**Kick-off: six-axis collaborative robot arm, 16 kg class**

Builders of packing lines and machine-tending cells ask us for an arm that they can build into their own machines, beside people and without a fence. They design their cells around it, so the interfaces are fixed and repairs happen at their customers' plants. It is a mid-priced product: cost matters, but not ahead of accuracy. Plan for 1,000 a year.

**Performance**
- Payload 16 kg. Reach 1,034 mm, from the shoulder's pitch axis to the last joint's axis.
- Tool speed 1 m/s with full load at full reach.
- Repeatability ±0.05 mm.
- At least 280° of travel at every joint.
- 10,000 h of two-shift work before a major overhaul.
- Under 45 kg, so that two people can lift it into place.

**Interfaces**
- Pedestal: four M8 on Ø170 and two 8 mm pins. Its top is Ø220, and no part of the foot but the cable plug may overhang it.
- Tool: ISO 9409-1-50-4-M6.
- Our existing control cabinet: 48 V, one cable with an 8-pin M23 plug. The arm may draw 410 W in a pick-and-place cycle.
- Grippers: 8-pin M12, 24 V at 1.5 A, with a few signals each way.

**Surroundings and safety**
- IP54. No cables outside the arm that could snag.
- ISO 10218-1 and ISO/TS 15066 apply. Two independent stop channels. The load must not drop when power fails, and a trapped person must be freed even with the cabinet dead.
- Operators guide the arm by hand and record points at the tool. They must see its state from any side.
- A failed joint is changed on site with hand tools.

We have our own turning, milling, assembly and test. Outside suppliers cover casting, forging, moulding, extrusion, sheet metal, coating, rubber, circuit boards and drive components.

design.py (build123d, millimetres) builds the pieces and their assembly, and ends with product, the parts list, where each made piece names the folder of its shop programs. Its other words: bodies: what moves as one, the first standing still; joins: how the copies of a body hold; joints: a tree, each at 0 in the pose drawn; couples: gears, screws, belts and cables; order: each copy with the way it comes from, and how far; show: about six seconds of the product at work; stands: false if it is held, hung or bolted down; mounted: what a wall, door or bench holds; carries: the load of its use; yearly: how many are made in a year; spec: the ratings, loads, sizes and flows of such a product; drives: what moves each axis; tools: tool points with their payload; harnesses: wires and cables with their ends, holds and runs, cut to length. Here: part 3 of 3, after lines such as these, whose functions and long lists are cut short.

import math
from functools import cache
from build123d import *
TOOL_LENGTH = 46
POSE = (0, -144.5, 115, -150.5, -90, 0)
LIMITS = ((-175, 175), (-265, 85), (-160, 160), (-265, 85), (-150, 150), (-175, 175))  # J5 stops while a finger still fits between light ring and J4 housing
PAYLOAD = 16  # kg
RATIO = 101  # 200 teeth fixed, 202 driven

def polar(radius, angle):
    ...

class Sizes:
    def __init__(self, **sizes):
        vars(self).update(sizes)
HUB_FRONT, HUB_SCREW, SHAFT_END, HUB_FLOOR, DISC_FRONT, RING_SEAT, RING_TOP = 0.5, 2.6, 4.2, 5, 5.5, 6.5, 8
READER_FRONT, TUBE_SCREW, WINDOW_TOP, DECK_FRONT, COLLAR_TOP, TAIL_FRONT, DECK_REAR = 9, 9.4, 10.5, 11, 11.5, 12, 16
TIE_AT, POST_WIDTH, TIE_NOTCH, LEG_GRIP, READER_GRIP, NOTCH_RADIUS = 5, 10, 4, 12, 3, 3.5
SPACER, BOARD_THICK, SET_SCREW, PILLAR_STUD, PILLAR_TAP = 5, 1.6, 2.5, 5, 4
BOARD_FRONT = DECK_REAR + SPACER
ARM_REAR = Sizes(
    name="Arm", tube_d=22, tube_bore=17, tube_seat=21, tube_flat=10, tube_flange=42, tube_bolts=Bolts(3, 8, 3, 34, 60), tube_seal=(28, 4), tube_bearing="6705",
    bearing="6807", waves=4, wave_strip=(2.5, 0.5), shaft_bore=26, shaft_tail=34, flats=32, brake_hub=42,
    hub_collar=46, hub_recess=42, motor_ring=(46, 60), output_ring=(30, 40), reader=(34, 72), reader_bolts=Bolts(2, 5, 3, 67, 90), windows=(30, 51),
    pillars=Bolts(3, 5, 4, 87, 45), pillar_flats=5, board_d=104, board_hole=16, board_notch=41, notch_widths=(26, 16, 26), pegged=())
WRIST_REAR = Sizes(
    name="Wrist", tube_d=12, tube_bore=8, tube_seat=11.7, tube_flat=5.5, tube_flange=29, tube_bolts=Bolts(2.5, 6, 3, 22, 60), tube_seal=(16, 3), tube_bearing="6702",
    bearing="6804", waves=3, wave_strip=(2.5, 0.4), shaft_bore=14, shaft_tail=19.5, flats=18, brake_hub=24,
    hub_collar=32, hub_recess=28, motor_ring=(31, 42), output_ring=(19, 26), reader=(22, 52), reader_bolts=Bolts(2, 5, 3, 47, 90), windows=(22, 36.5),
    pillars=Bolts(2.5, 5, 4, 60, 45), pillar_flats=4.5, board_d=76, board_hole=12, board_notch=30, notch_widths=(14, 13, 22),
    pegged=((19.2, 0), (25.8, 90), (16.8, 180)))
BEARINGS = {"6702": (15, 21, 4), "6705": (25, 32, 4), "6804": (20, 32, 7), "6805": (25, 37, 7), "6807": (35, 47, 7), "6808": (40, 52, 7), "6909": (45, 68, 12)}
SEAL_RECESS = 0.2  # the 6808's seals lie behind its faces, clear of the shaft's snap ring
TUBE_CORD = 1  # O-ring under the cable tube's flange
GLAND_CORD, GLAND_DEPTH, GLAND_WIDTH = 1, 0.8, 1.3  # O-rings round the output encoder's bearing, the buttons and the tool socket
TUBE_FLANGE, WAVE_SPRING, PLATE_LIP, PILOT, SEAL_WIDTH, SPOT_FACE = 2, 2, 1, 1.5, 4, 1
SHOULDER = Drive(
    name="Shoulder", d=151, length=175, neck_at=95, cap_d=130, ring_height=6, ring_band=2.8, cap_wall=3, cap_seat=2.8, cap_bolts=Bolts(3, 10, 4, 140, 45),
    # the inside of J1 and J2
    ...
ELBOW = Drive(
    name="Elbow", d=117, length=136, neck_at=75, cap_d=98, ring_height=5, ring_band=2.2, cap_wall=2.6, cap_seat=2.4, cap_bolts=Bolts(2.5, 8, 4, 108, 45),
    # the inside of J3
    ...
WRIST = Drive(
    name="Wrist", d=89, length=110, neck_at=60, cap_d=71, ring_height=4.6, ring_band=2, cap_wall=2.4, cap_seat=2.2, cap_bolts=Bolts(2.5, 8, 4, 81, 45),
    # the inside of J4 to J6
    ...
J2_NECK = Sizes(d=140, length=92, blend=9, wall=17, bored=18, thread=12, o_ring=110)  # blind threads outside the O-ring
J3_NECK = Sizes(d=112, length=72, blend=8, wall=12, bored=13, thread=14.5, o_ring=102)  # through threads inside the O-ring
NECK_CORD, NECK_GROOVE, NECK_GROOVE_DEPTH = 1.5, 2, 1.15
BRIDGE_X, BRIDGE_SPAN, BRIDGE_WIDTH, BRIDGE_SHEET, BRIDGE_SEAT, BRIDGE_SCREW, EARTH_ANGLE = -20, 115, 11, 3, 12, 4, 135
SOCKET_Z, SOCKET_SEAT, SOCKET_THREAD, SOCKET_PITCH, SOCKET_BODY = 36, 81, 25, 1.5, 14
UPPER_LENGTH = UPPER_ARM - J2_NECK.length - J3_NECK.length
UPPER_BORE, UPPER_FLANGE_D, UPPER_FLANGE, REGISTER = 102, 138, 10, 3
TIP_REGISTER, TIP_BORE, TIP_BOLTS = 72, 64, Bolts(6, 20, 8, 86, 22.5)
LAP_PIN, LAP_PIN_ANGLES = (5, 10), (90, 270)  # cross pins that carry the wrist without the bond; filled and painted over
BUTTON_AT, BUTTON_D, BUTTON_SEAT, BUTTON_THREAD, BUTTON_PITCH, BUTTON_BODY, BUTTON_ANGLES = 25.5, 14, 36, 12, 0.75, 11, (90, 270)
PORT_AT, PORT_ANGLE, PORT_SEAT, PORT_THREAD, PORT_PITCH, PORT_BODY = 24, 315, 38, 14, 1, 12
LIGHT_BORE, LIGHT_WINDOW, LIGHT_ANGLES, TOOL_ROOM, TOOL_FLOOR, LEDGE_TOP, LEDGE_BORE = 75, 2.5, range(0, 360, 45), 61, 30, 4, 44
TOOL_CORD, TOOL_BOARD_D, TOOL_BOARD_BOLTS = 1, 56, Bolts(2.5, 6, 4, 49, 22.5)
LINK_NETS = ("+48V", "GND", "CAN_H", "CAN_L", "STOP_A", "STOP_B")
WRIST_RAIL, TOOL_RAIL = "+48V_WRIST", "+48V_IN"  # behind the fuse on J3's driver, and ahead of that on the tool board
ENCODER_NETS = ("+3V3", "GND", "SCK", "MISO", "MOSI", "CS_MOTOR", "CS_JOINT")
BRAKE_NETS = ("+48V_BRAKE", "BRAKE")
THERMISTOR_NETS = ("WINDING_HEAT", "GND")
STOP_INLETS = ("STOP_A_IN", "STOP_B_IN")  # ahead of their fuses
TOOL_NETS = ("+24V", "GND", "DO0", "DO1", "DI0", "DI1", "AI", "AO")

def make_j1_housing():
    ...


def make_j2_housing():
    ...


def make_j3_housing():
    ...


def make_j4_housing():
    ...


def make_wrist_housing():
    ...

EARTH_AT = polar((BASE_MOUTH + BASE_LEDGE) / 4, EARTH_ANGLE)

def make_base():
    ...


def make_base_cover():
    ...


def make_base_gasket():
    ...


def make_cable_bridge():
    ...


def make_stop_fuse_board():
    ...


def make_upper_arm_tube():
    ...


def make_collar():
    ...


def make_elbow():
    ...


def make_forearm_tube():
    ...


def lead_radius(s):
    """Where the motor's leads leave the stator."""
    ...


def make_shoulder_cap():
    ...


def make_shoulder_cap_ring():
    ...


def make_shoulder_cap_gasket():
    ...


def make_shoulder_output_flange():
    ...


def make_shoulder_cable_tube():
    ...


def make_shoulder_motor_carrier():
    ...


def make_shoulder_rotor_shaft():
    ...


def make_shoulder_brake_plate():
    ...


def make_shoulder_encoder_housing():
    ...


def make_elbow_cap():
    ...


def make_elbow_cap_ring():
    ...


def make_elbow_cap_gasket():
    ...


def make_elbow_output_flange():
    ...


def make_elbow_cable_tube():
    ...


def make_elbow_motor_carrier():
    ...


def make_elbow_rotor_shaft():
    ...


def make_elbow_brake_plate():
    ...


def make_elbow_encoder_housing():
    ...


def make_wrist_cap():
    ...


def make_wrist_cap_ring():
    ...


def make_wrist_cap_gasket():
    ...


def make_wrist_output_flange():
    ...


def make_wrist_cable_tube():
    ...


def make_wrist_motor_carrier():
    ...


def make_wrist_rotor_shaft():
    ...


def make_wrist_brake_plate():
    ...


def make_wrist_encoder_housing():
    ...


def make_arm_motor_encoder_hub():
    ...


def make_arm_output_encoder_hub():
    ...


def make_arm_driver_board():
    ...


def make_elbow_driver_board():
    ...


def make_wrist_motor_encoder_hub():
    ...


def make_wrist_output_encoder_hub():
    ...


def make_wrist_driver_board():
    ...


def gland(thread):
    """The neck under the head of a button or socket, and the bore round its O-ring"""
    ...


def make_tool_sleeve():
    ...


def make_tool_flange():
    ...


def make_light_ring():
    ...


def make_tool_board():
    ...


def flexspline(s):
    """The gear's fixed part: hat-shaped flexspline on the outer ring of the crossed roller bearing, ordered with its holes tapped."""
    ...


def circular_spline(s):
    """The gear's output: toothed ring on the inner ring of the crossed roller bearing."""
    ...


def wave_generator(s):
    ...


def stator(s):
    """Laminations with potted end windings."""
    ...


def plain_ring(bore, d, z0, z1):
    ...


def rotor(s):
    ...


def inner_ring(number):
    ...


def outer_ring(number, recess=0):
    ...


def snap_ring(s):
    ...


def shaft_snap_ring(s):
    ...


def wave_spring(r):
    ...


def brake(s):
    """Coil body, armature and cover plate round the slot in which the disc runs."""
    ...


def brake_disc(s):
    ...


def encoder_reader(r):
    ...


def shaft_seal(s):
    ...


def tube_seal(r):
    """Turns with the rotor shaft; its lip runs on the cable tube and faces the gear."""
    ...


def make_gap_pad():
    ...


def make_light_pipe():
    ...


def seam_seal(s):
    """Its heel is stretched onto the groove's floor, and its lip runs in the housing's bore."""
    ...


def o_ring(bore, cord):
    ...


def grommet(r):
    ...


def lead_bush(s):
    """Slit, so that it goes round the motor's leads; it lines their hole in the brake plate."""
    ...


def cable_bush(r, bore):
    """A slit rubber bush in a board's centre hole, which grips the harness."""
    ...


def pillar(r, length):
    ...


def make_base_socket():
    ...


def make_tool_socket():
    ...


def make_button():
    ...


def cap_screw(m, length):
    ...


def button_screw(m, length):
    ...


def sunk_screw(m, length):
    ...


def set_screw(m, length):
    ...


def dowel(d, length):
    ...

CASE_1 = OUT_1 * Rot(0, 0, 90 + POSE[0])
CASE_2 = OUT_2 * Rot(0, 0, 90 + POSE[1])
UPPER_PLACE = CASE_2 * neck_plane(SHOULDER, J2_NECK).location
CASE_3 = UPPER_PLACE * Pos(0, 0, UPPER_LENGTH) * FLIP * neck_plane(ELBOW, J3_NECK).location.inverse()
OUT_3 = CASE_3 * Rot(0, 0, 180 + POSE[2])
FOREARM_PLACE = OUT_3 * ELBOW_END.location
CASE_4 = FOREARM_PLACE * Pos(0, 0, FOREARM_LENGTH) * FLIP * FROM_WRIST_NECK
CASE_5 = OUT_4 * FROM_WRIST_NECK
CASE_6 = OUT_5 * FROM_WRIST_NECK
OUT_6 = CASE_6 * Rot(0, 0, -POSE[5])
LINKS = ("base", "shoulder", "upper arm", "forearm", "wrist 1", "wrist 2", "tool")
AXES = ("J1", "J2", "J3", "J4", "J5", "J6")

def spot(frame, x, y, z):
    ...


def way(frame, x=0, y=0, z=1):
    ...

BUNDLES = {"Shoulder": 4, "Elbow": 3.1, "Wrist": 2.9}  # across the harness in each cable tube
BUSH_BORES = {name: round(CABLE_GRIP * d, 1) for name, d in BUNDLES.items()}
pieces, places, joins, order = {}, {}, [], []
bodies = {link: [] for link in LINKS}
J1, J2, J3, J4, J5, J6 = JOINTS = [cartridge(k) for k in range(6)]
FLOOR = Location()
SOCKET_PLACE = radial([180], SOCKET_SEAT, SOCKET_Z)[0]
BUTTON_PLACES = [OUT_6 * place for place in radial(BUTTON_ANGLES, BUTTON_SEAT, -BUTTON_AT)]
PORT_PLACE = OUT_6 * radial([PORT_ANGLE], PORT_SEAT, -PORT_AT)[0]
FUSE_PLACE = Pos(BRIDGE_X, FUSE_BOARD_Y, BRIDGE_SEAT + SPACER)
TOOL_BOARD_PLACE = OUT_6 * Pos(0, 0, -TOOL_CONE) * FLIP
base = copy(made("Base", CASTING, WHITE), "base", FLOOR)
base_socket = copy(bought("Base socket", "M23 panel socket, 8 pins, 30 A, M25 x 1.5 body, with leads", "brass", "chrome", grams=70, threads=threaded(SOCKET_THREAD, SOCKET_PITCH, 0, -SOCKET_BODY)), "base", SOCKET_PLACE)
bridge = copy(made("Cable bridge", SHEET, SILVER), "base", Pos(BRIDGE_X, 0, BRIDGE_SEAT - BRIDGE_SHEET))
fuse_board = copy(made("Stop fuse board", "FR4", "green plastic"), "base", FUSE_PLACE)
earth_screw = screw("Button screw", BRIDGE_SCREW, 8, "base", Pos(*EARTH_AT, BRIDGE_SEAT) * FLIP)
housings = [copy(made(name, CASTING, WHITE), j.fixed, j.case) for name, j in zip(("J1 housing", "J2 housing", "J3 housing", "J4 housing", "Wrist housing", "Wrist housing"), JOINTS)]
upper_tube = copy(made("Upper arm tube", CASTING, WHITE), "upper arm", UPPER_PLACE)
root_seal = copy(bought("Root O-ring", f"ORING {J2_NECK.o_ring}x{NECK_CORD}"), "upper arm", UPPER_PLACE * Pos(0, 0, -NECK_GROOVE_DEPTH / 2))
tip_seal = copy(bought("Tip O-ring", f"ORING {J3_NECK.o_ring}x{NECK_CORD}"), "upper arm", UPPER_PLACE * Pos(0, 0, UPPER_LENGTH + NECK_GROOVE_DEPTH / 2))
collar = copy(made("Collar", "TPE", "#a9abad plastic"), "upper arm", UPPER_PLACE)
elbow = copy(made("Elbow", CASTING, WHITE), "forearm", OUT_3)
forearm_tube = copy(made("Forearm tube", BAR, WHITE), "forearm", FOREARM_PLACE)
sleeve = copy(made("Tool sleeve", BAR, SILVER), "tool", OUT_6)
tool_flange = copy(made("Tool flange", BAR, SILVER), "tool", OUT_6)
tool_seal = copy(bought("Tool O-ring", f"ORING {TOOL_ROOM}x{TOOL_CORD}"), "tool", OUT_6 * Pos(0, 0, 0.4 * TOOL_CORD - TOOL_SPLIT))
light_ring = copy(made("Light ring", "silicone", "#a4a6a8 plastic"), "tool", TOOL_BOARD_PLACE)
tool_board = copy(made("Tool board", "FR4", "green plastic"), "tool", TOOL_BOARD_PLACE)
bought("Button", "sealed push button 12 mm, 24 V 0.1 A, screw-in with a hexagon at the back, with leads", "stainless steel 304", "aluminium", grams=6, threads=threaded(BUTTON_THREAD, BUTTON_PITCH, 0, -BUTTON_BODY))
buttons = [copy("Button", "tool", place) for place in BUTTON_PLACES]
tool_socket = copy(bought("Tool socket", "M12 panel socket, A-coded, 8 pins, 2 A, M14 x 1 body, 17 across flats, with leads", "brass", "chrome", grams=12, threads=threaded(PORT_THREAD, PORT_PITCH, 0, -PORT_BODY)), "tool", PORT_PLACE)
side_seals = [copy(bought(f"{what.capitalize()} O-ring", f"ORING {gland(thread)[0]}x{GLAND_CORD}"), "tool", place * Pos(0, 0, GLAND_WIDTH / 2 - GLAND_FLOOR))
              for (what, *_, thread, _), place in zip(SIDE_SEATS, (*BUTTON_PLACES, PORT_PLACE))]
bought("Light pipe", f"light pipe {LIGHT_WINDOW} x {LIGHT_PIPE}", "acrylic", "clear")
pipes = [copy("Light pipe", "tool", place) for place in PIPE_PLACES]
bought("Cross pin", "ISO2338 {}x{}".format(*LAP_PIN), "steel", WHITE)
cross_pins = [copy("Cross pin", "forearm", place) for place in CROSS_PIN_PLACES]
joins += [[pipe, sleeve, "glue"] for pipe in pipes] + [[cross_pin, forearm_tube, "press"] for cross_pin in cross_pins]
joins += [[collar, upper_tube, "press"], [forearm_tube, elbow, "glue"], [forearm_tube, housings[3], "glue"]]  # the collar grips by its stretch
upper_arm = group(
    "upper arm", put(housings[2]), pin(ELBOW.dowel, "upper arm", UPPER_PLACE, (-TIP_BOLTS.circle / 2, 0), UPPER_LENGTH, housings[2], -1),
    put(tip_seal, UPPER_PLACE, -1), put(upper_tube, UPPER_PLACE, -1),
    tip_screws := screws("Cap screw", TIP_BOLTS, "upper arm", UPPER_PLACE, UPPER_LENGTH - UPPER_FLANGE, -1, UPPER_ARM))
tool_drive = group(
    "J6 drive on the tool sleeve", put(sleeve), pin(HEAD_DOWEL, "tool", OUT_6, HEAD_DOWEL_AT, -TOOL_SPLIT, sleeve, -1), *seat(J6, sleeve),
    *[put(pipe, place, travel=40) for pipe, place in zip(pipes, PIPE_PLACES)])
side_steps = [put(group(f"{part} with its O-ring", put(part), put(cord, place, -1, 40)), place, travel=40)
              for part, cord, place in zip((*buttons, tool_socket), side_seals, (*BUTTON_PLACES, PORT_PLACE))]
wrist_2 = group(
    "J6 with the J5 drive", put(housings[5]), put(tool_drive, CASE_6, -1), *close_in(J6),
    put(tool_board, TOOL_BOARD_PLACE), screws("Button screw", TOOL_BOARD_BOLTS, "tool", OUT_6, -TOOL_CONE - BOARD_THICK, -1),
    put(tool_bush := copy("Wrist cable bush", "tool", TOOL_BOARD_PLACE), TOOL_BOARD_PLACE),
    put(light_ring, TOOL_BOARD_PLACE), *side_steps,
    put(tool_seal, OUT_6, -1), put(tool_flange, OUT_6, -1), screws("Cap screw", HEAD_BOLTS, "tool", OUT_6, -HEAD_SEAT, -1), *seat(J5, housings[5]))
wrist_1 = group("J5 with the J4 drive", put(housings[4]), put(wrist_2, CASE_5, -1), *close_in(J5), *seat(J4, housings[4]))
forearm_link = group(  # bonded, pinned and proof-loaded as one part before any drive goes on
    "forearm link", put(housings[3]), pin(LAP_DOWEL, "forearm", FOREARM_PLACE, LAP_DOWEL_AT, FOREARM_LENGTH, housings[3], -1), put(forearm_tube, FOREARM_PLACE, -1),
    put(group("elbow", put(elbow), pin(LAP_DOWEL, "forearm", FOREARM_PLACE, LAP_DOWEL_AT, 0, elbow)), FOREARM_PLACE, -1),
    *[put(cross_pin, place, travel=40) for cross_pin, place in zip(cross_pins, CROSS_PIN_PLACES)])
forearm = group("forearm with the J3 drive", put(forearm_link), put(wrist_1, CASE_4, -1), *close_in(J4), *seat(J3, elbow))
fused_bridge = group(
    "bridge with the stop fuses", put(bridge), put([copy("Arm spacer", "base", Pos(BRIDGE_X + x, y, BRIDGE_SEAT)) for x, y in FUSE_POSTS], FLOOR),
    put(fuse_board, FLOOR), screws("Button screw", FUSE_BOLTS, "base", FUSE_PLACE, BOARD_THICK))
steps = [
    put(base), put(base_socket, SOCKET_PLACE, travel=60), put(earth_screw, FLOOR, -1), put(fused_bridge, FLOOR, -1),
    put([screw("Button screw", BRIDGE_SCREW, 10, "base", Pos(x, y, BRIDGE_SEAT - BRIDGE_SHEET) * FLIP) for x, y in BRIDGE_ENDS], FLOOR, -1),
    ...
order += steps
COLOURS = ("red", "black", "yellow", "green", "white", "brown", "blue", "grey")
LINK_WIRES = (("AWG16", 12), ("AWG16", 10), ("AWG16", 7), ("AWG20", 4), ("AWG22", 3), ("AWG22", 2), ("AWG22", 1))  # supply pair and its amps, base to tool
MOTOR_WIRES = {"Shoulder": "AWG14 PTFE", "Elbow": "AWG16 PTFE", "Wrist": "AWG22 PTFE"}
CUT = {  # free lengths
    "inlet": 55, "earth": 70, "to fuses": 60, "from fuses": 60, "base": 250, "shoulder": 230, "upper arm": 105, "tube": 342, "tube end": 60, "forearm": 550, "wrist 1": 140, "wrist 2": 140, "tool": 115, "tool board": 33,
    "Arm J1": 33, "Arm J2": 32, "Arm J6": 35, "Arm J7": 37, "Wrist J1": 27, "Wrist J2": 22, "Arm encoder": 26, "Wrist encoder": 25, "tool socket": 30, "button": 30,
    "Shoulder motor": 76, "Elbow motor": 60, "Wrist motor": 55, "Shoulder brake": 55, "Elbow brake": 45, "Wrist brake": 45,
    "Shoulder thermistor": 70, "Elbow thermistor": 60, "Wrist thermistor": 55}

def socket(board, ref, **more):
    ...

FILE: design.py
def leads(on, frame, at, out, row):
    return {"on": on, "by": "lead", "at": spot(frame, *at), "out": way(frame, *out), "row": way(frame, *row)}

def bus_end(j, side, after=None):
    """One end of a link harness on a driver: its plugs, the hold next to them, the runs between, and the pin of each net."""
    s, r, hold, top, after = j.s, j.s.rear, f"{j.axis} {side}", j.s.brake_rear + BOARD_FRONT + BOARD_THICK, after or j.bush
    if side == "neck":
        x = (s.cup_d + BUNDLES["Elbow" if s is WRIST else "Shoulder"]) / 2 + 0.4
        held = {"tie": j.cup, "at": spot(j.case, x, 0, s.brake_rear + TIE_AT), "along": way(j.case), "after": after}
        refs, more, by = ("J1", "J6"), {}, ((x - 2, 0 if s is WRIST else 3, top + 1), (x - 3, -6, top + 1))
    else:
        held = {"by": j.bush, "at": spot(j.case, 0, 0, top - BOARD_THICK / 2), "along": way(j.case), "after": after}
        refs, more, by = ("J2", "J7"), {"fitted_in_place": True} if s is WRIST else {}, ((0, 6, top + 6.5) if s is WRIST else (-1, 9, top + 10), (5, 10, top + 9))
    plugs = [f"{hold} {ref}" for ref in refs[:1 if s is WRIST else 2]]
    pins = [f"{plugs[0]}.{n}" for n in range(1, 7)] if s is WRIST else [f"{plugs[0]}.2", f"{plugs[0]}.1", *[f"{plugs[1]}.{n}" for n in range(1, 5)]]
    return Sizes(hold=hold, holds={hold: held}, ends={plug: socket(j.board, ref, after=after, **more) for plug, ref in zip(plugs, refs)}, pins=pins,
                 runs=[[plug, CUT[f"{r.name} {ref}"], spot(j.case, *point), hold] for plug, ref, point in zip(plugs, refs, by)], wires=[])


def link_harness(k, a, b, after, *points, **holds):
    size, amps = LINK_WIRES[k]
    rail, *others = LINK_NETS
    nets = [{"forearm": f"{WRIST_RAIL}>{rail}", "tool": f"{rail}>{TOOL_RAIL}"}.get(LINKS[k], rail), *others]
    wires = [[net, p, q, f"{size if n < 2 else 'AWG26'} PTFE flex {colour}", amps if n < 2 else 0.05] for n, (net, p, q, colour) in enumerate(zip(nets, a.pins, b.pins, COLOURS))]
    return {"name": f"{LINKS[k].capitalize()} bus", "after": after, "ends": a.ends | b.ends, "holds": a.holds | b.holds | holds,
            "runs": [*a.runs, {"via": [a.hold, CUT[LINKS[k]], *points, b.hold], "cover": "twisted"}, *b.runs], "wires": wires + a.wires}


def lead_harness(name, after, unit, plug, nets, size, amps, length, *points):
    return {"name": name, "after": after, "ends": {"unit": unit, "plug": plug}, "runs": [["unit", length, *points, "plug"]],
            "wires": [[net, f"unit.{n}", f"plug.{n}", f"{size} {colour}", amps] for n, (net, colour) in enumerate(zip(nets, COLOURS), 1)]}


def joint_leads(j):
    s, r, at = j.s, j.s.rear, lambda x, y, z: spot(j.case, x, y, j.s.brake_rear + z)
    notch, coil = r.board_notch + 4, polar(s.brake_d / 2, 280)
    motor = leads(j.stator, j.case, (-lead_radius(s), 0, s.stator_rear), (0, 0, 1), (0, 1, 0))
    beside = 1.5 - s.lead_hole / 2
    thermistor = leads(j.stator, j.case, (-lead_radius(s), beside, s.stator_rear), (0, 0, 1), (1, 0, 0))
    reader = leads(j.reader, j.case, (0, -r.reader[1] / 2, s.brake_rear + READER_FRONT + 1), (0, -1, 0), (1, 0, 0))
    magnet = leads(j.brake, j.case, (*coil, s.plate_rear + 5), (*polar(1, 280), 0), (0, 0, 1))
    return [lead_harness(f"{j.axis} motor", j.stator, motor, socket(j.board, "J3", after=j.bush), "UVW", MOTOR_WIRES[s.name], s.amps, CUT[f"{s.name} motor"], at(-max(notch + 1, lead_radius(s) + 4), 0, BOARD_FRONT - 3)),
            lead_harness(f"{j.axis} thermistor", j.stator, thermistor, socket(j.board, "J6" if s is WRIST else "J8", after=j.bush), THERMISTOR_NETS, "AWG30 PTFE", 0.01, CUT[f"{s.name} thermistor"],
                         at(-notch, beside - 2, BOARD_FRONT - 2)),
            lead_harness(f"{j.axis} encoder", j.bush, reader, socket(j.board, "J4"), ENCODER_NETS, "AWG30 PTFE", 0.1, CUT[f"{r.name} encoder"], at(-2, -notch, BOARD_FRONT - 2)),
            lead_harness(f"{j.axis} brake", j.bush, magnet, socket(j.board, "J5"), BRAKE_NETS, "AWG26 PTFE", 0.17, CUT[f"{s.name} brake"], at(7, -notch, BOARD_FRONT - 2))]


def in_tube(bore, z):
    """The upper arm's bus is stuck to the tube's wall on the bench, while both ends are open."""
    return {"by": "glue", "on": upper_tube, "at": spot(UPPER_PLACE, 0, (bore - BUNDLES["Shoulder"]) / 2, z), "along": way(UPPER_PLACE)}


def through(j):
    """The two mouths of a joint's cable tube, from the output to the cap."""
    return [spot(j.case, 0, 0, z) for z in (j.s.flange_front - TUBE_FLANGE, j.s.brake_rear)]


base_end = Sizes(
    hold="bridge", holds={"bridge": {"tie": bridge, "at": [BRIDGE_X, 0, BRIDGE_SEAT + 3], "along": [1, 0, 0]}}, pins=[*[f"inlet.{n}" for n in range(1, 5)], "fused.1", "fused.2"],
    ends={"inlet": leads(base_socket, SOCKET_PLACE, (0, 0, -SOCKET_BODY), (0, 0, -1), (0, 1, 0)), "unfused": socket(fuse_board, "J1"), "fused": socket(fuse_board, "J2"),
          "earth": {"on": earth_screw, "by": "ring M4", "at": spot(FLOOR, *EARTH_AT, BRIDGE_SEAT), "out": way(FLOOR, *polar(-1, EARTH_ANGLE), 0), "row": [0, 0, -1]}},
    runs=[["inlet", CUT["inlet"], "bridge"], ["inlet", CUT["earth"], [-32, 12, 26], "earth"],
          ["inlet", CUT["to fuses"], spot(FUSE_PLACE, -20, 10, 30), "unfused"], ["fused", CUT["from fuses"], spot(FUSE_PLACE, -12, 20, 10), "bridge"]],
    wires=[["PE", "inlet.7", "earth.1", "AWG16 silicone green-yellow"],
           *[[net, f"inlet.{n + 4}", f"unfused.{n}", f"AWG16 PTFE flex {COLOURS[n + 3]}", 0.05] for n, net in enumerate(STOP_INLETS, 1)]])
tool_end = Sizes(
    hold="tool bush", holds={"tool bush": {"by": tool_bush, "at": spot(TOOL_BOARD_PLACE, 0, 0, BOARD_THICK / 2), "along": way(TOOL_BOARD_PLACE)}}, pins=[f"tool.{n}" for n in range(1, 7)],
    ends={"tool": socket(tool_board, "J1", fitted_in_place=True)}, runs=[["tool", CUT["tool board"], spot(TOOL_BOARD_PLACE, -8, 0, 17), "tool bush"]], wires=[])

harnesses = [
    link_harness(0, base_end, bus_end(J1, "tube"), J1.board, [-3, 0, 30], *through(J1)),
    link_harness(1, bus_end(J1, "neck"), bus_end(J2, "tube"), J2.board, spot(CASE_1, 67, 0, 114), *through(J2)),
    link_harness(2, bus_end(J2, "neck", collar), bus_end(J3, "neck"), tip_screws["put"][-1], spot(CASE_2, 68, 0, 119), "root", CUT["tube"], "tip", CUT["tube end"], spot(CASE_3, 60, 0, 88),
                 root=in_tube(UPPER_BORE, 2 * UPPER_FLANGE), tip=in_tube(TIP_BORE, UPPER_LENGTH - REGISTER)),
    link_harness(3, bus_end(J3, "tube"), bus_end(J4, "neck"), J4.bush, *through(J3)[::-1], spot(OUT_3, 20, 0, -48), spot(FOREARM_PLACE, 0, 0, 0), spot(CASE_4, 46, 0, 64)),
    link_harness(4, bus_end(J4, "tube"), bus_end(J5, "neck"), J5.bush, *through(J4)[::-1], spot(CASE_5, 40, 0, 66)),
    link_harness(5, bus_end(J5, "tube"), bus_end(J6, "neck"), J6.bush, *through(J5)[::-1], spot(CASE_6, 40, 0, 66)),
    link_harness(6, bus_end(J6, "tube"), tool_end, tool_bush, *through(J6)[::-1]),
    *[harness for j in JOINTS for harness in joint_leads(j)],
    lead_harness("Tool socket", tool_seal, leads(tool_socket, PORT_PLACE, (0, 0, -PORT_BODY), (0, 0, -1), (0, 1, 0)), socket(tool_board, "J2"), TOOL_NETS, "AWG26 PTFE", 1.5, CUT["tool socket"]),
    *[lead_harness(f"{net.capitalize()} button", tool_seal, leads(button, place, (0, 0, -BUTTON_BODY), (0, 0, -1), (0, 1, 0)), socket(tool_board, ref), (net, "GND"), "AWG28 PTFE", 0.01, CUT["button"])
      for net, ref, button, place in zip(("GUIDE", "RECORD"), ("J3", "J4"), buttons, BUTTON_PLACES)],
]

# ---------------------------------------------------------------- motion

joints, couples, drives = [], [], []
for k, j in enumerate(JOINTS):
    axis = way(j.case, z=-1 if j.s is WRIST else 1)
    joints.append({"name": j.axis, "type": "hinge", "on": LINKS[k], "moves": LINKS[k + 1], "at": spot(j.case, 0, 0, j.s.race_front), "axis": axis, "range": [limit - POSE[k] for limit in LIMITS[k]]})
    joints.append({"name": j.spin, "type": "hinge", "on": j.fixed, "moves": j.spin, "at": spot(j.case, 0, 0, j.s.floor), "axis": axis})
    couples.append({"follows": j.spin, "drive": j.axis, "ratio": -RATIO if j.s is SHOULDER else RATIO, "between": [j.cam, j.spline], "unit": True})
    drives.append({"joint": j.axis, "by": [j.stator, j.rotor], "rated": j.s.rated, "peak": j.s.peak, "speed": j.s.speed, "brake": True})


def move(seconds, *angles):
    return {"move": {axis: angle - drawn for axis, angle, drawn in zip(AXES, angles, POSE)}, "seconds": seconds}


if __name__ == "__main__":

    def copies(name, piece):
        return [place * piece for place in places[name]]

    assembly = Compound(children=[
        *copies("Base", make_base()),  # Base
        *copies("Arm driver board", make_arm_driver_board()),  # Arm driver board
        *copies("Arm motor encoder hub", make_arm_motor_encoder_hub()),  # Arm motor encoder hub
        *copies("Arm output encoder hub", make_arm_output_encoder_hub()),  # Arm output encoder hub
        *copies("Base cover", make_base_cover()),  # Base cover
        *copies("Base gasket", make_base_gasket()),  # Base gasket
        *copies("Cable bridge", make_cable_bridge()),  # Cable bridge
        *copies("Collar", make_collar()),  # Collar
        *copies("Elbow", make_elbow()),  # Elbow
        *copies("Elbow brake plate", make_elbow_brake_plate()),  # Elbow brake plate
        *copies("Elbow cable tube", make_elbow_cable_tube()),  # Elbow cable tube
        *copies("Elbow cap", make_elbow_cap()),  # Elbow cap
        *copies("Elbow cap gasket", make_elbow_cap_gasket()),  # Elbow cap gasket
        *copies("Elbow cap ring", make_elbow_cap_ring()),  # Elbow cap ring
        *copies("Elbow driver board", make_elbow_driver_board()),  # Elbow driver board
        *copies("Elbow encoder housing", make_elbow_encoder_housing()),  # Elbow encoder housing
        *copies("Elbow motor carrier", make_elbow_motor_carrier()),  # Elbow motor carrier
        *copies("Elbow output flange", make_elbow_output_flange()),  # Elbow output flange
        *copies("Elbow rotor shaft", make_elbow_rotor_shaft()),  # Elbow rotor shaft
        *copies("Forearm tube", make_forearm_tube()),  # Forearm tube
        *copies("J1 housing", make_j1_housing()),  # J1 housing
        *copies("J2 housing", make_j2_housing()),  # J2 housing
        *copies("J3 housing", make_j3_housing()),  # J3 housing
        *copies("J4 housing", make_j4_housing()),  # J4 housing
        *copies("Light ring", make_light_ring()),  # Light ring
        *copies("Shoulder brake plate", make_shoulder_brake_plate()),  # Shoulder brake plate
        *copies("Shoulder cable tube", make_shoulder_cable_tube()),  # Shoulder cable tube
        *copies("Shoulder cap", make_shoulder_cap()),  # Shoulder cap
        *copies("Shoulder cap gasket", make_shoulder_cap_gasket()),  # Shoulder cap gasket
        *copies("Shoulder cap ring", make_shoulder_cap_ring()),  # Shoulder cap ring
        *copies("Shoulder encoder housing", make_shoulder_encoder_housing()),  # Shoulder encoder housing
        *copies("Shoulder motor carrier", make_shoulder_motor_carrier()),  # Shoulder motor carrier
        *copies("Shoulder output flange", make_shoulder_output_flange()),  # Shoulder output flange
        *copies("Shoulder rotor shaft", make_shoulder_rotor_shaft()),  # Shoulder rotor shaft
        *copies("Stop fuse board", make_stop_fuse_board()),  # Stop fuse board
        *copies("Tool board", make_tool_board()),  # Tool board
        *copies("Tool flange", make_tool_flange()),  # Tool flange
        *copies("Tool sleeve", make_tool_sleeve()),  # Tool sleeve
        *copies("Upper arm tube", make_upper_arm_tube()),  # Upper arm tube
        *copies("White cap ring", make_wrist_cap_ring()),  # White cap ring
        *copies("Wrist brake plate", make_wrist_brake_plate()),  # Wrist brake plate
        *copies("Wrist cable tube", make_wrist_cable_tube()),  # Wrist cable tube
        *copies("Wrist cap", make_wrist_cap()),  # Wrist cap
        *copies("Wrist cap gasket", make_wrist_cap_gasket()),  # Wrist cap gasket
        *copies("Wrist cap ring", make_wrist_cap_ring()),  # Wrist cap ring
        *copies("Wrist driver board", make_wrist_driver_board()),  # Wrist driver board
        *copies("Wrist encoder housing", make_wrist_encoder_housing()),  # Wrist encoder housing
        *copies("Wrist housing", make_wrist_housing()),  # Wrist housing
        *copies("Wrist motor carrier", make_wrist_motor_carrier()),  # Wrist motor carrier
        *copies("Wrist motor encoder hub", make_wrist_motor_encoder_hub()),  # Wrist motor encoder hub
        *copies("Wrist output encoder hub", make_wrist_output_encoder_hub()),  # Wrist output encoder hub
        *copies("Wrist output flange", make_wrist_output_flange()),  # Wrist output flange
        *copies("Wrist rotor shaft", make_wrist_rotor_shaft()),  # Wrist rotor shaft
        *copies("Arm bearing O-ring", o_ring(BEARINGS[ARM_REAR.tube_bearing][1], GLAND_CORD)),  # Arm bearing O-ring
        *copies("Arm encoder reader", encoder_reader(ARM_REAR)),  # Arm encoder reader
        *copies("Arm grommet", grommet(ARM_REAR)),  # Arm grommet
        *copies("Arm motor encoder ring", plain_ring(*ARM_REAR.motor_ring, RING_SEAT, RING_TOP)),  # Arm motor encoder ring
        *copies("Arm output encoder ring", plain_ring(*ARM_REAR.output_ring, RING_SEAT, RING_TOP)),  # Arm output encoder ring
        *copies("Arm spacer", pillar(ARM_REAR, SPACER)),  # Arm spacer
        *copies("Arm tube O-ring", o_ring(ARM_REAR.tube_d, TUBE_CORD)),  # Arm tube O-ring
        *copies("Arm tube seal", tube_seal(ARM_REAR)),  # Arm tube seal
        *copies("Arm wave spring", wave_spring(ARM_REAR)),  # Arm wave spring
        *copies("Base socket", make_base_socket()),  # Base socket
        *copies("Bearing 6702 inner ring", inner_ring("6702")),  # Bearing 6702 inner ring
        *copies("Bearing 6702 outer ring", outer_ring("6702")),  # Bearing 6702 outer ring
        *copies("Bearing 6705 inner ring", inner_ring("6705")),  # Bearing 6705 inner ring
        *copies("Bearing 6705 outer ring", outer_ring("6705")),  # Bearing 6705 outer ring
        *copies("Bearing 6804 inner ring", inner_ring("6804")),  # Bearing 6804 inner ring
        *copies("Bearing 6804 outer ring", outer_ring("6804")),  # Bearing 6804 outer ring
        *copies("Bearing 6805 inner ring", inner_ring("6805")),  # Bearing 6805 inner ring
        *copies("Bearing 6805 outer ring", outer_ring("6805")),  # Bearing 6805 outer ring
        *copies("Bearing 6807 inner ring", inner_ring("6807")),  # Bearing 6807 inner ring
        *copies("Bearing 6807 outer ring", outer_ring("6807")),  # Bearing 6807 outer ring
        *copies("Bearing 6808 inner ring", inner_ring("6808")),  # Bearing 6808 inner ring
        *copies("Bearing 6808 outer ring", outer_ring("6808", SEAL_RECESS)),  # Bearing 6808 outer ring
        *copies("Bearing 6909 inner ring", inner_ring("6909")),  # Bearing 6909 inner ring
        *copies("Bearing 6909 outer ring", outer_ring("6909")),  # Bearing 6909 outer ring
        *copies("Button", make_button()),  # Button
        *copies("Button O-ring", o_ring(gland(BUTTON_THREAD)[0], GLAND_CORD)),  # Button O-ring
        *copies("Cross pin", dowel(*LAP_PIN)),  # Cross pin
        *copies("Elbow O-ring", o_ring(*ELBOW.o_ring)),  # Elbow O-ring
        *copies("Elbow brake", brake(ELBOW)),  # Elbow brake
        *copies("Elbow brake disc", brake_disc(ELBOW)),  # Elbow brake disc
        *copies("Elbow cable bush", cable_bush(ARM_REAR, BUSH_BORES["Elbow"])),  # Elbow cable bush
        *copies("Elbow circular spline", circular_spline(ELBOW)),  # Elbow circular spline
        *copies("Elbow flexspline", flexspline(ELBOW)),  # Elbow flexspline
        *copies("Elbow lead bush", lead_bush(ELBOW)),  # Elbow lead bush
        *copies("Elbow rotor", rotor(ELBOW)),  # Elbow rotor
        *copies("Elbow seam seal", seam_seal(ELBOW)),  # Elbow seam seal
        *copies("Elbow shaft seal", shaft_seal(ELBOW)),  # Elbow shaft seal
        *copies("Elbow shaft snap ring", shaft_snap_ring(ELBOW)),  # Elbow shaft snap ring
        *copies("Elbow snap ring", snap_ring(ELBOW)),  # Elbow snap ring
        *copies("Elbow spline O-ring", o_ring(*ELBOW.spline_ring)),  # Elbow spline O-ring
        *copies("Elbow stator", stator(ELBOW)),  # Elbow stator
        *copies("Elbow wave generator", wave_generator(ELBOW)),  # Elbow wave generator
        *copies("Gap pad", make_gap_pad()),  # Gap pad
        *copies("Light pipe", make_light_pipe()),  # Light pipe
        *copies("Root O-ring", o_ring(J2_NECK.o_ring, NECK_CORD)),  # Root O-ring
        *copies("Shoulder O-ring", o_ring(*SHOULDER.o_ring)),  # Shoulder O-ring
        *copies("Shoulder brake", brake(SHOULDER)),  # Shoulder brake
        *copies("Shoulder brake disc", brake_disc(SHOULDER)),  # Shoulder brake disc
        *copies("Shoulder cable bush", cable_bush(ARM_REAR, BUSH_BORES["Shoulder"])),  # Shoulder cable bush
        *copies("Shoulder circular spline", circular_spline(SHOULDER)),  # Shoulder circular spline
        *copies("Shoulder flexspline", flexspline(SHOULDER)),  # Shoulder flexspline
        *copies("Shoulder lead bush", lead_bush(SHOULDER)),  # Shoulder lead bush
        *copies("Shoulder rotor", rotor(SHOULDER)),  # Shoulder rotor
        *copies("Shoulder seam seal", seam_seal(SHOULDER)),  # Shoulder seam seal
        *copies("Shoulder shaft seal", shaft_seal(SHOULDER)),  # Shoulder shaft seal
        *copies("Shoulder shaft snap ring", shaft_snap_ring(SHOULDER)),  # Shoulder shaft snap ring
        *copies("Shoulder snap ring", snap_ring(SHOULDER)),  # Shoulder snap ring
        *copies("Shoulder spline O-ring", o_ring(*SHOULDER.spline_ring)),  # Shoulder spline O-ring
        *copies("Shoulder stator", stator(SHOULDER)),  # Shoulder stator
        *copies("Shoulder wave generator", wave_generator(SHOULDER)),  # Shoulder wave generator
        *copies("Socket O-ring", o_ring(gland(PORT_THREAD)[0], GLAND_CORD)),  # Socket O-ring
        *copies("Tip O-ring", o_ring(J3_NECK.o_ring, NECK_CORD)),  # Tip O-ring
        *copies("Tool O-ring", o_ring(TOOL_ROOM, TOOL_CORD)),  # Tool O-ring
        *copies("Tool socket", make_tool_socket()),  # Tool socket
        *copies("Wrist O-ring", o_ring(*WRIST.o_ring)),  # Wrist O-ring
        *copies("Wrist bearing O-ring", o_ring(BEARINGS[WRIST_REAR.tube_bearing][1], GLAND_CORD)),  # Wrist bearing O-ring
        *copies("Wrist brake", brake(WRIST)),  # Wrist brake
        *copies("Wrist brake disc", brake_disc(WRIST)),  # Wrist brake disc
        *copies("Wrist cable bush", cable_bush(WRIST_REAR, BUSH_BORES["Wrist"])),  # Wrist cable bush
        *copies("Wrist circular spline", circular_spline(WRIST)),  # Wrist circular spline

        *copies("Wrist encoder reader", encoder_reader(WRIST_REAR)),  # Wrist encoder reader
        *copies("Wrist flexspline", flexspline(WRIST)),  # Wrist flexspline
        *copies("Wrist grommet", grommet(WRIST_REAR)),  # Wrist grommet
        *copies("Wrist lead bush", lead_bush(WRIST)),  # Wrist lead bush
        *copies("Wrist motor encoder ring", plain_ring(*WRIST_REAR.motor_ring, RING_SEAT, RING_TOP)),  # Wrist motor encoder ring
        *copies("Wrist output encoder ring", plain_ring(*WRIST_REAR.output_ring, RING_SEAT, RING_TOP)),  # Wrist output encoder ring
        *copies("Wrist rotor", rotor(WRIST)),  # Wrist rotor
        *copies("Wrist seam seal", seam_seal(WRIST)),  # Wrist seam seal
        *copies("Wrist shaft seal", shaft_seal(WRIST)),  # Wrist shaft seal
        *copies("Wrist shaft snap ring", shaft_snap_ring(WRIST)),  # Wrist shaft snap ring
        *copies("Wrist snap ring", snap_ring(WRIST)),  # Wrist snap ring
        *copies("Wrist spline O-ring", o_ring(*WRIST.spline_ring)),  # Wrist spline O-ring
        *copies("Wrist spacer", pillar(WRIST_REAR, SPACER)),  # Wrist spacer
        *copies("Wrist stator", stator(WRIST)),  # Wrist stator
        *copies("Wrist tube O-ring", o_ring(WRIST_REAR.tube_d, TUBE_CORD)),  # Wrist tube O-ring
        *copies("Wrist tube seal", tube_seal(WRIST_REAR)),  # Wrist tube seal
        *copies("Wrist wave generator", wave_generator(WRIST)),  # Wrist wave generator
        *copies("Wrist wave spring", wave_spring(WRIST_REAR)),  # Wrist wave spring
        *copies("Button screw M2.5x5", button_screw(2.5, 5)),  # Button screw M2.5x5
        *copies("Button screw M2.5x6", button_screw(2.5, 6)),  # Button screw M2.5x6
        *copies("Button screw M2.5x8", button_screw(2.5, 8)),  # Button screw M2.5x8
        *copies("Button screw M3x10", button_screw(3, 10)),  # Button screw M3x10
        *copies("Button screw M3x5", button_screw(3, 5)),  # Button screw M3x5
        *copies("Button screw M3x8", button_screw(3, 8)),  # Button screw M3x8
        *copies("Button screw M4x10", button_screw(4, 10)),  # Button screw M4x10
        *copies("Button screw M4x8", button_screw(4, 8)),  # Button screw M4x8
        *copies("Cap screw M2.5x10", cap_screw(2.5, 10)),  # Cap screw M2.5x10
        *copies("Cap screw M2.5x16", cap_screw(2.5, 16)),  # Cap screw M2.5x16
        *copies("Cap screw M2.5x6", cap_screw(2.5, 6)),  # Cap screw M2.5x6
        *copies("Cap screw M2x5", cap_screw(2, 5)),  # Cap screw M2x5
        *copies("Cap screw M2x6", cap_screw(2, 6)),  # Cap screw M2x6
        *copies("Cap screw M3x10", cap_screw(3, 10)),  # Cap screw M3x10
        *copies("Cap screw M3x16", cap_screw(3, 16)),  # Cap screw M3x16
        *copies("Cap screw M3x20", cap_screw(3, 20)),  # Cap screw M3x20
        *copies("Cap screw M4x12", cap_screw(4, 12)),  # Cap screw M4x12
        *copies("Cap screw M4x16", cap_screw(4, 16)),  # Cap screw M4x16
        *copies("Cap screw M4x20", cap_screw(4, 20)),  # Cap screw M4x20
        *copies("Cap screw M4x30", cap_screw(4, 30)),  # Cap screw M4x30
        *copies("Cap screw M5x16", cap_screw(5, 16)),  # Cap screw M5x16
        *copies("Cap screw M5x25", cap_screw(5, 25)),  # Cap screw M5x25
        *copies("Cap screw M6x20", cap_screw(6, 20)),  # Cap screw M6x20
        *copies("Dowel 2.5x8", dowel(2.5, 8)),  # Dowel 2.5x8
        *copies("Dowel 3x6", dowel(3, 6)),  # Dowel 3x6
        *copies("Dowel 3x8", dowel(3, 8)),  # Dowel 3x8
        *copies("Dowel 4x10", dowel(4, 10)),  # Dowel 4x10
        *copies("Set screw M2.5x4", set_screw(2.5, 4)),  # Set screw M2.5x4
        *copies("Set screw M2.5x6", set_screw(2.5, 6)),  # Set screw M2.5x6
        *copies("Sunk screw M3x8", sunk_screw(3, 8)),  # Sunk screw M3x8
        *copies("Sunk screw M4x10", sunk_screw(4, 10)),  # Sunk screw M4x10
        *copies("Sunk screw M5x14", sunk_screw(5, 14)),  # Sunk screw M5x14
    ])

product = {
    "name": "Six-axis collaborative robot arm",
    "yearly": 1000,
    "pieces": pieces,
    "bodies": bodies,
    "joins": joins,
    "joints": joints,
    "couples": couples,
    "drives": drives,
    "tools": [{"on": tool_flange, "at": spot(OUT_6, 0, 0, -TOOL_LENGTH), "payload_kg": PAYLOAD}],
    "carries": [{"on": [tool_flange], "newtons": round(9.81 * PAYLOAD)}],
    "order": order,
    "harnesses": harnesses,
    "show": [move(1.4, -50, -80, 85, -95, -90, 0), move(0.7, -50, -58, 98, -130, -90, 0), {"light": True, "seconds": 0.3}, move(0.7, -50, -80, 85, -95, -90, 0),
             move(1.6, 40, -95, 80, -120, -20, 90), move(1.4, 130, -58, 98, -130, -90, 175), move(0.7, 130, -80, 85, -95, -90, 175), move(1.8, *POSE)],
    "stands": False,
    "mounted": [base],
    "spec": {"grams": 40000, "volts": 48, "watts": 410, "ip": 54, "mates": [[tool_flange, "PCD 50"], [base, "PCD 170"]]},
}
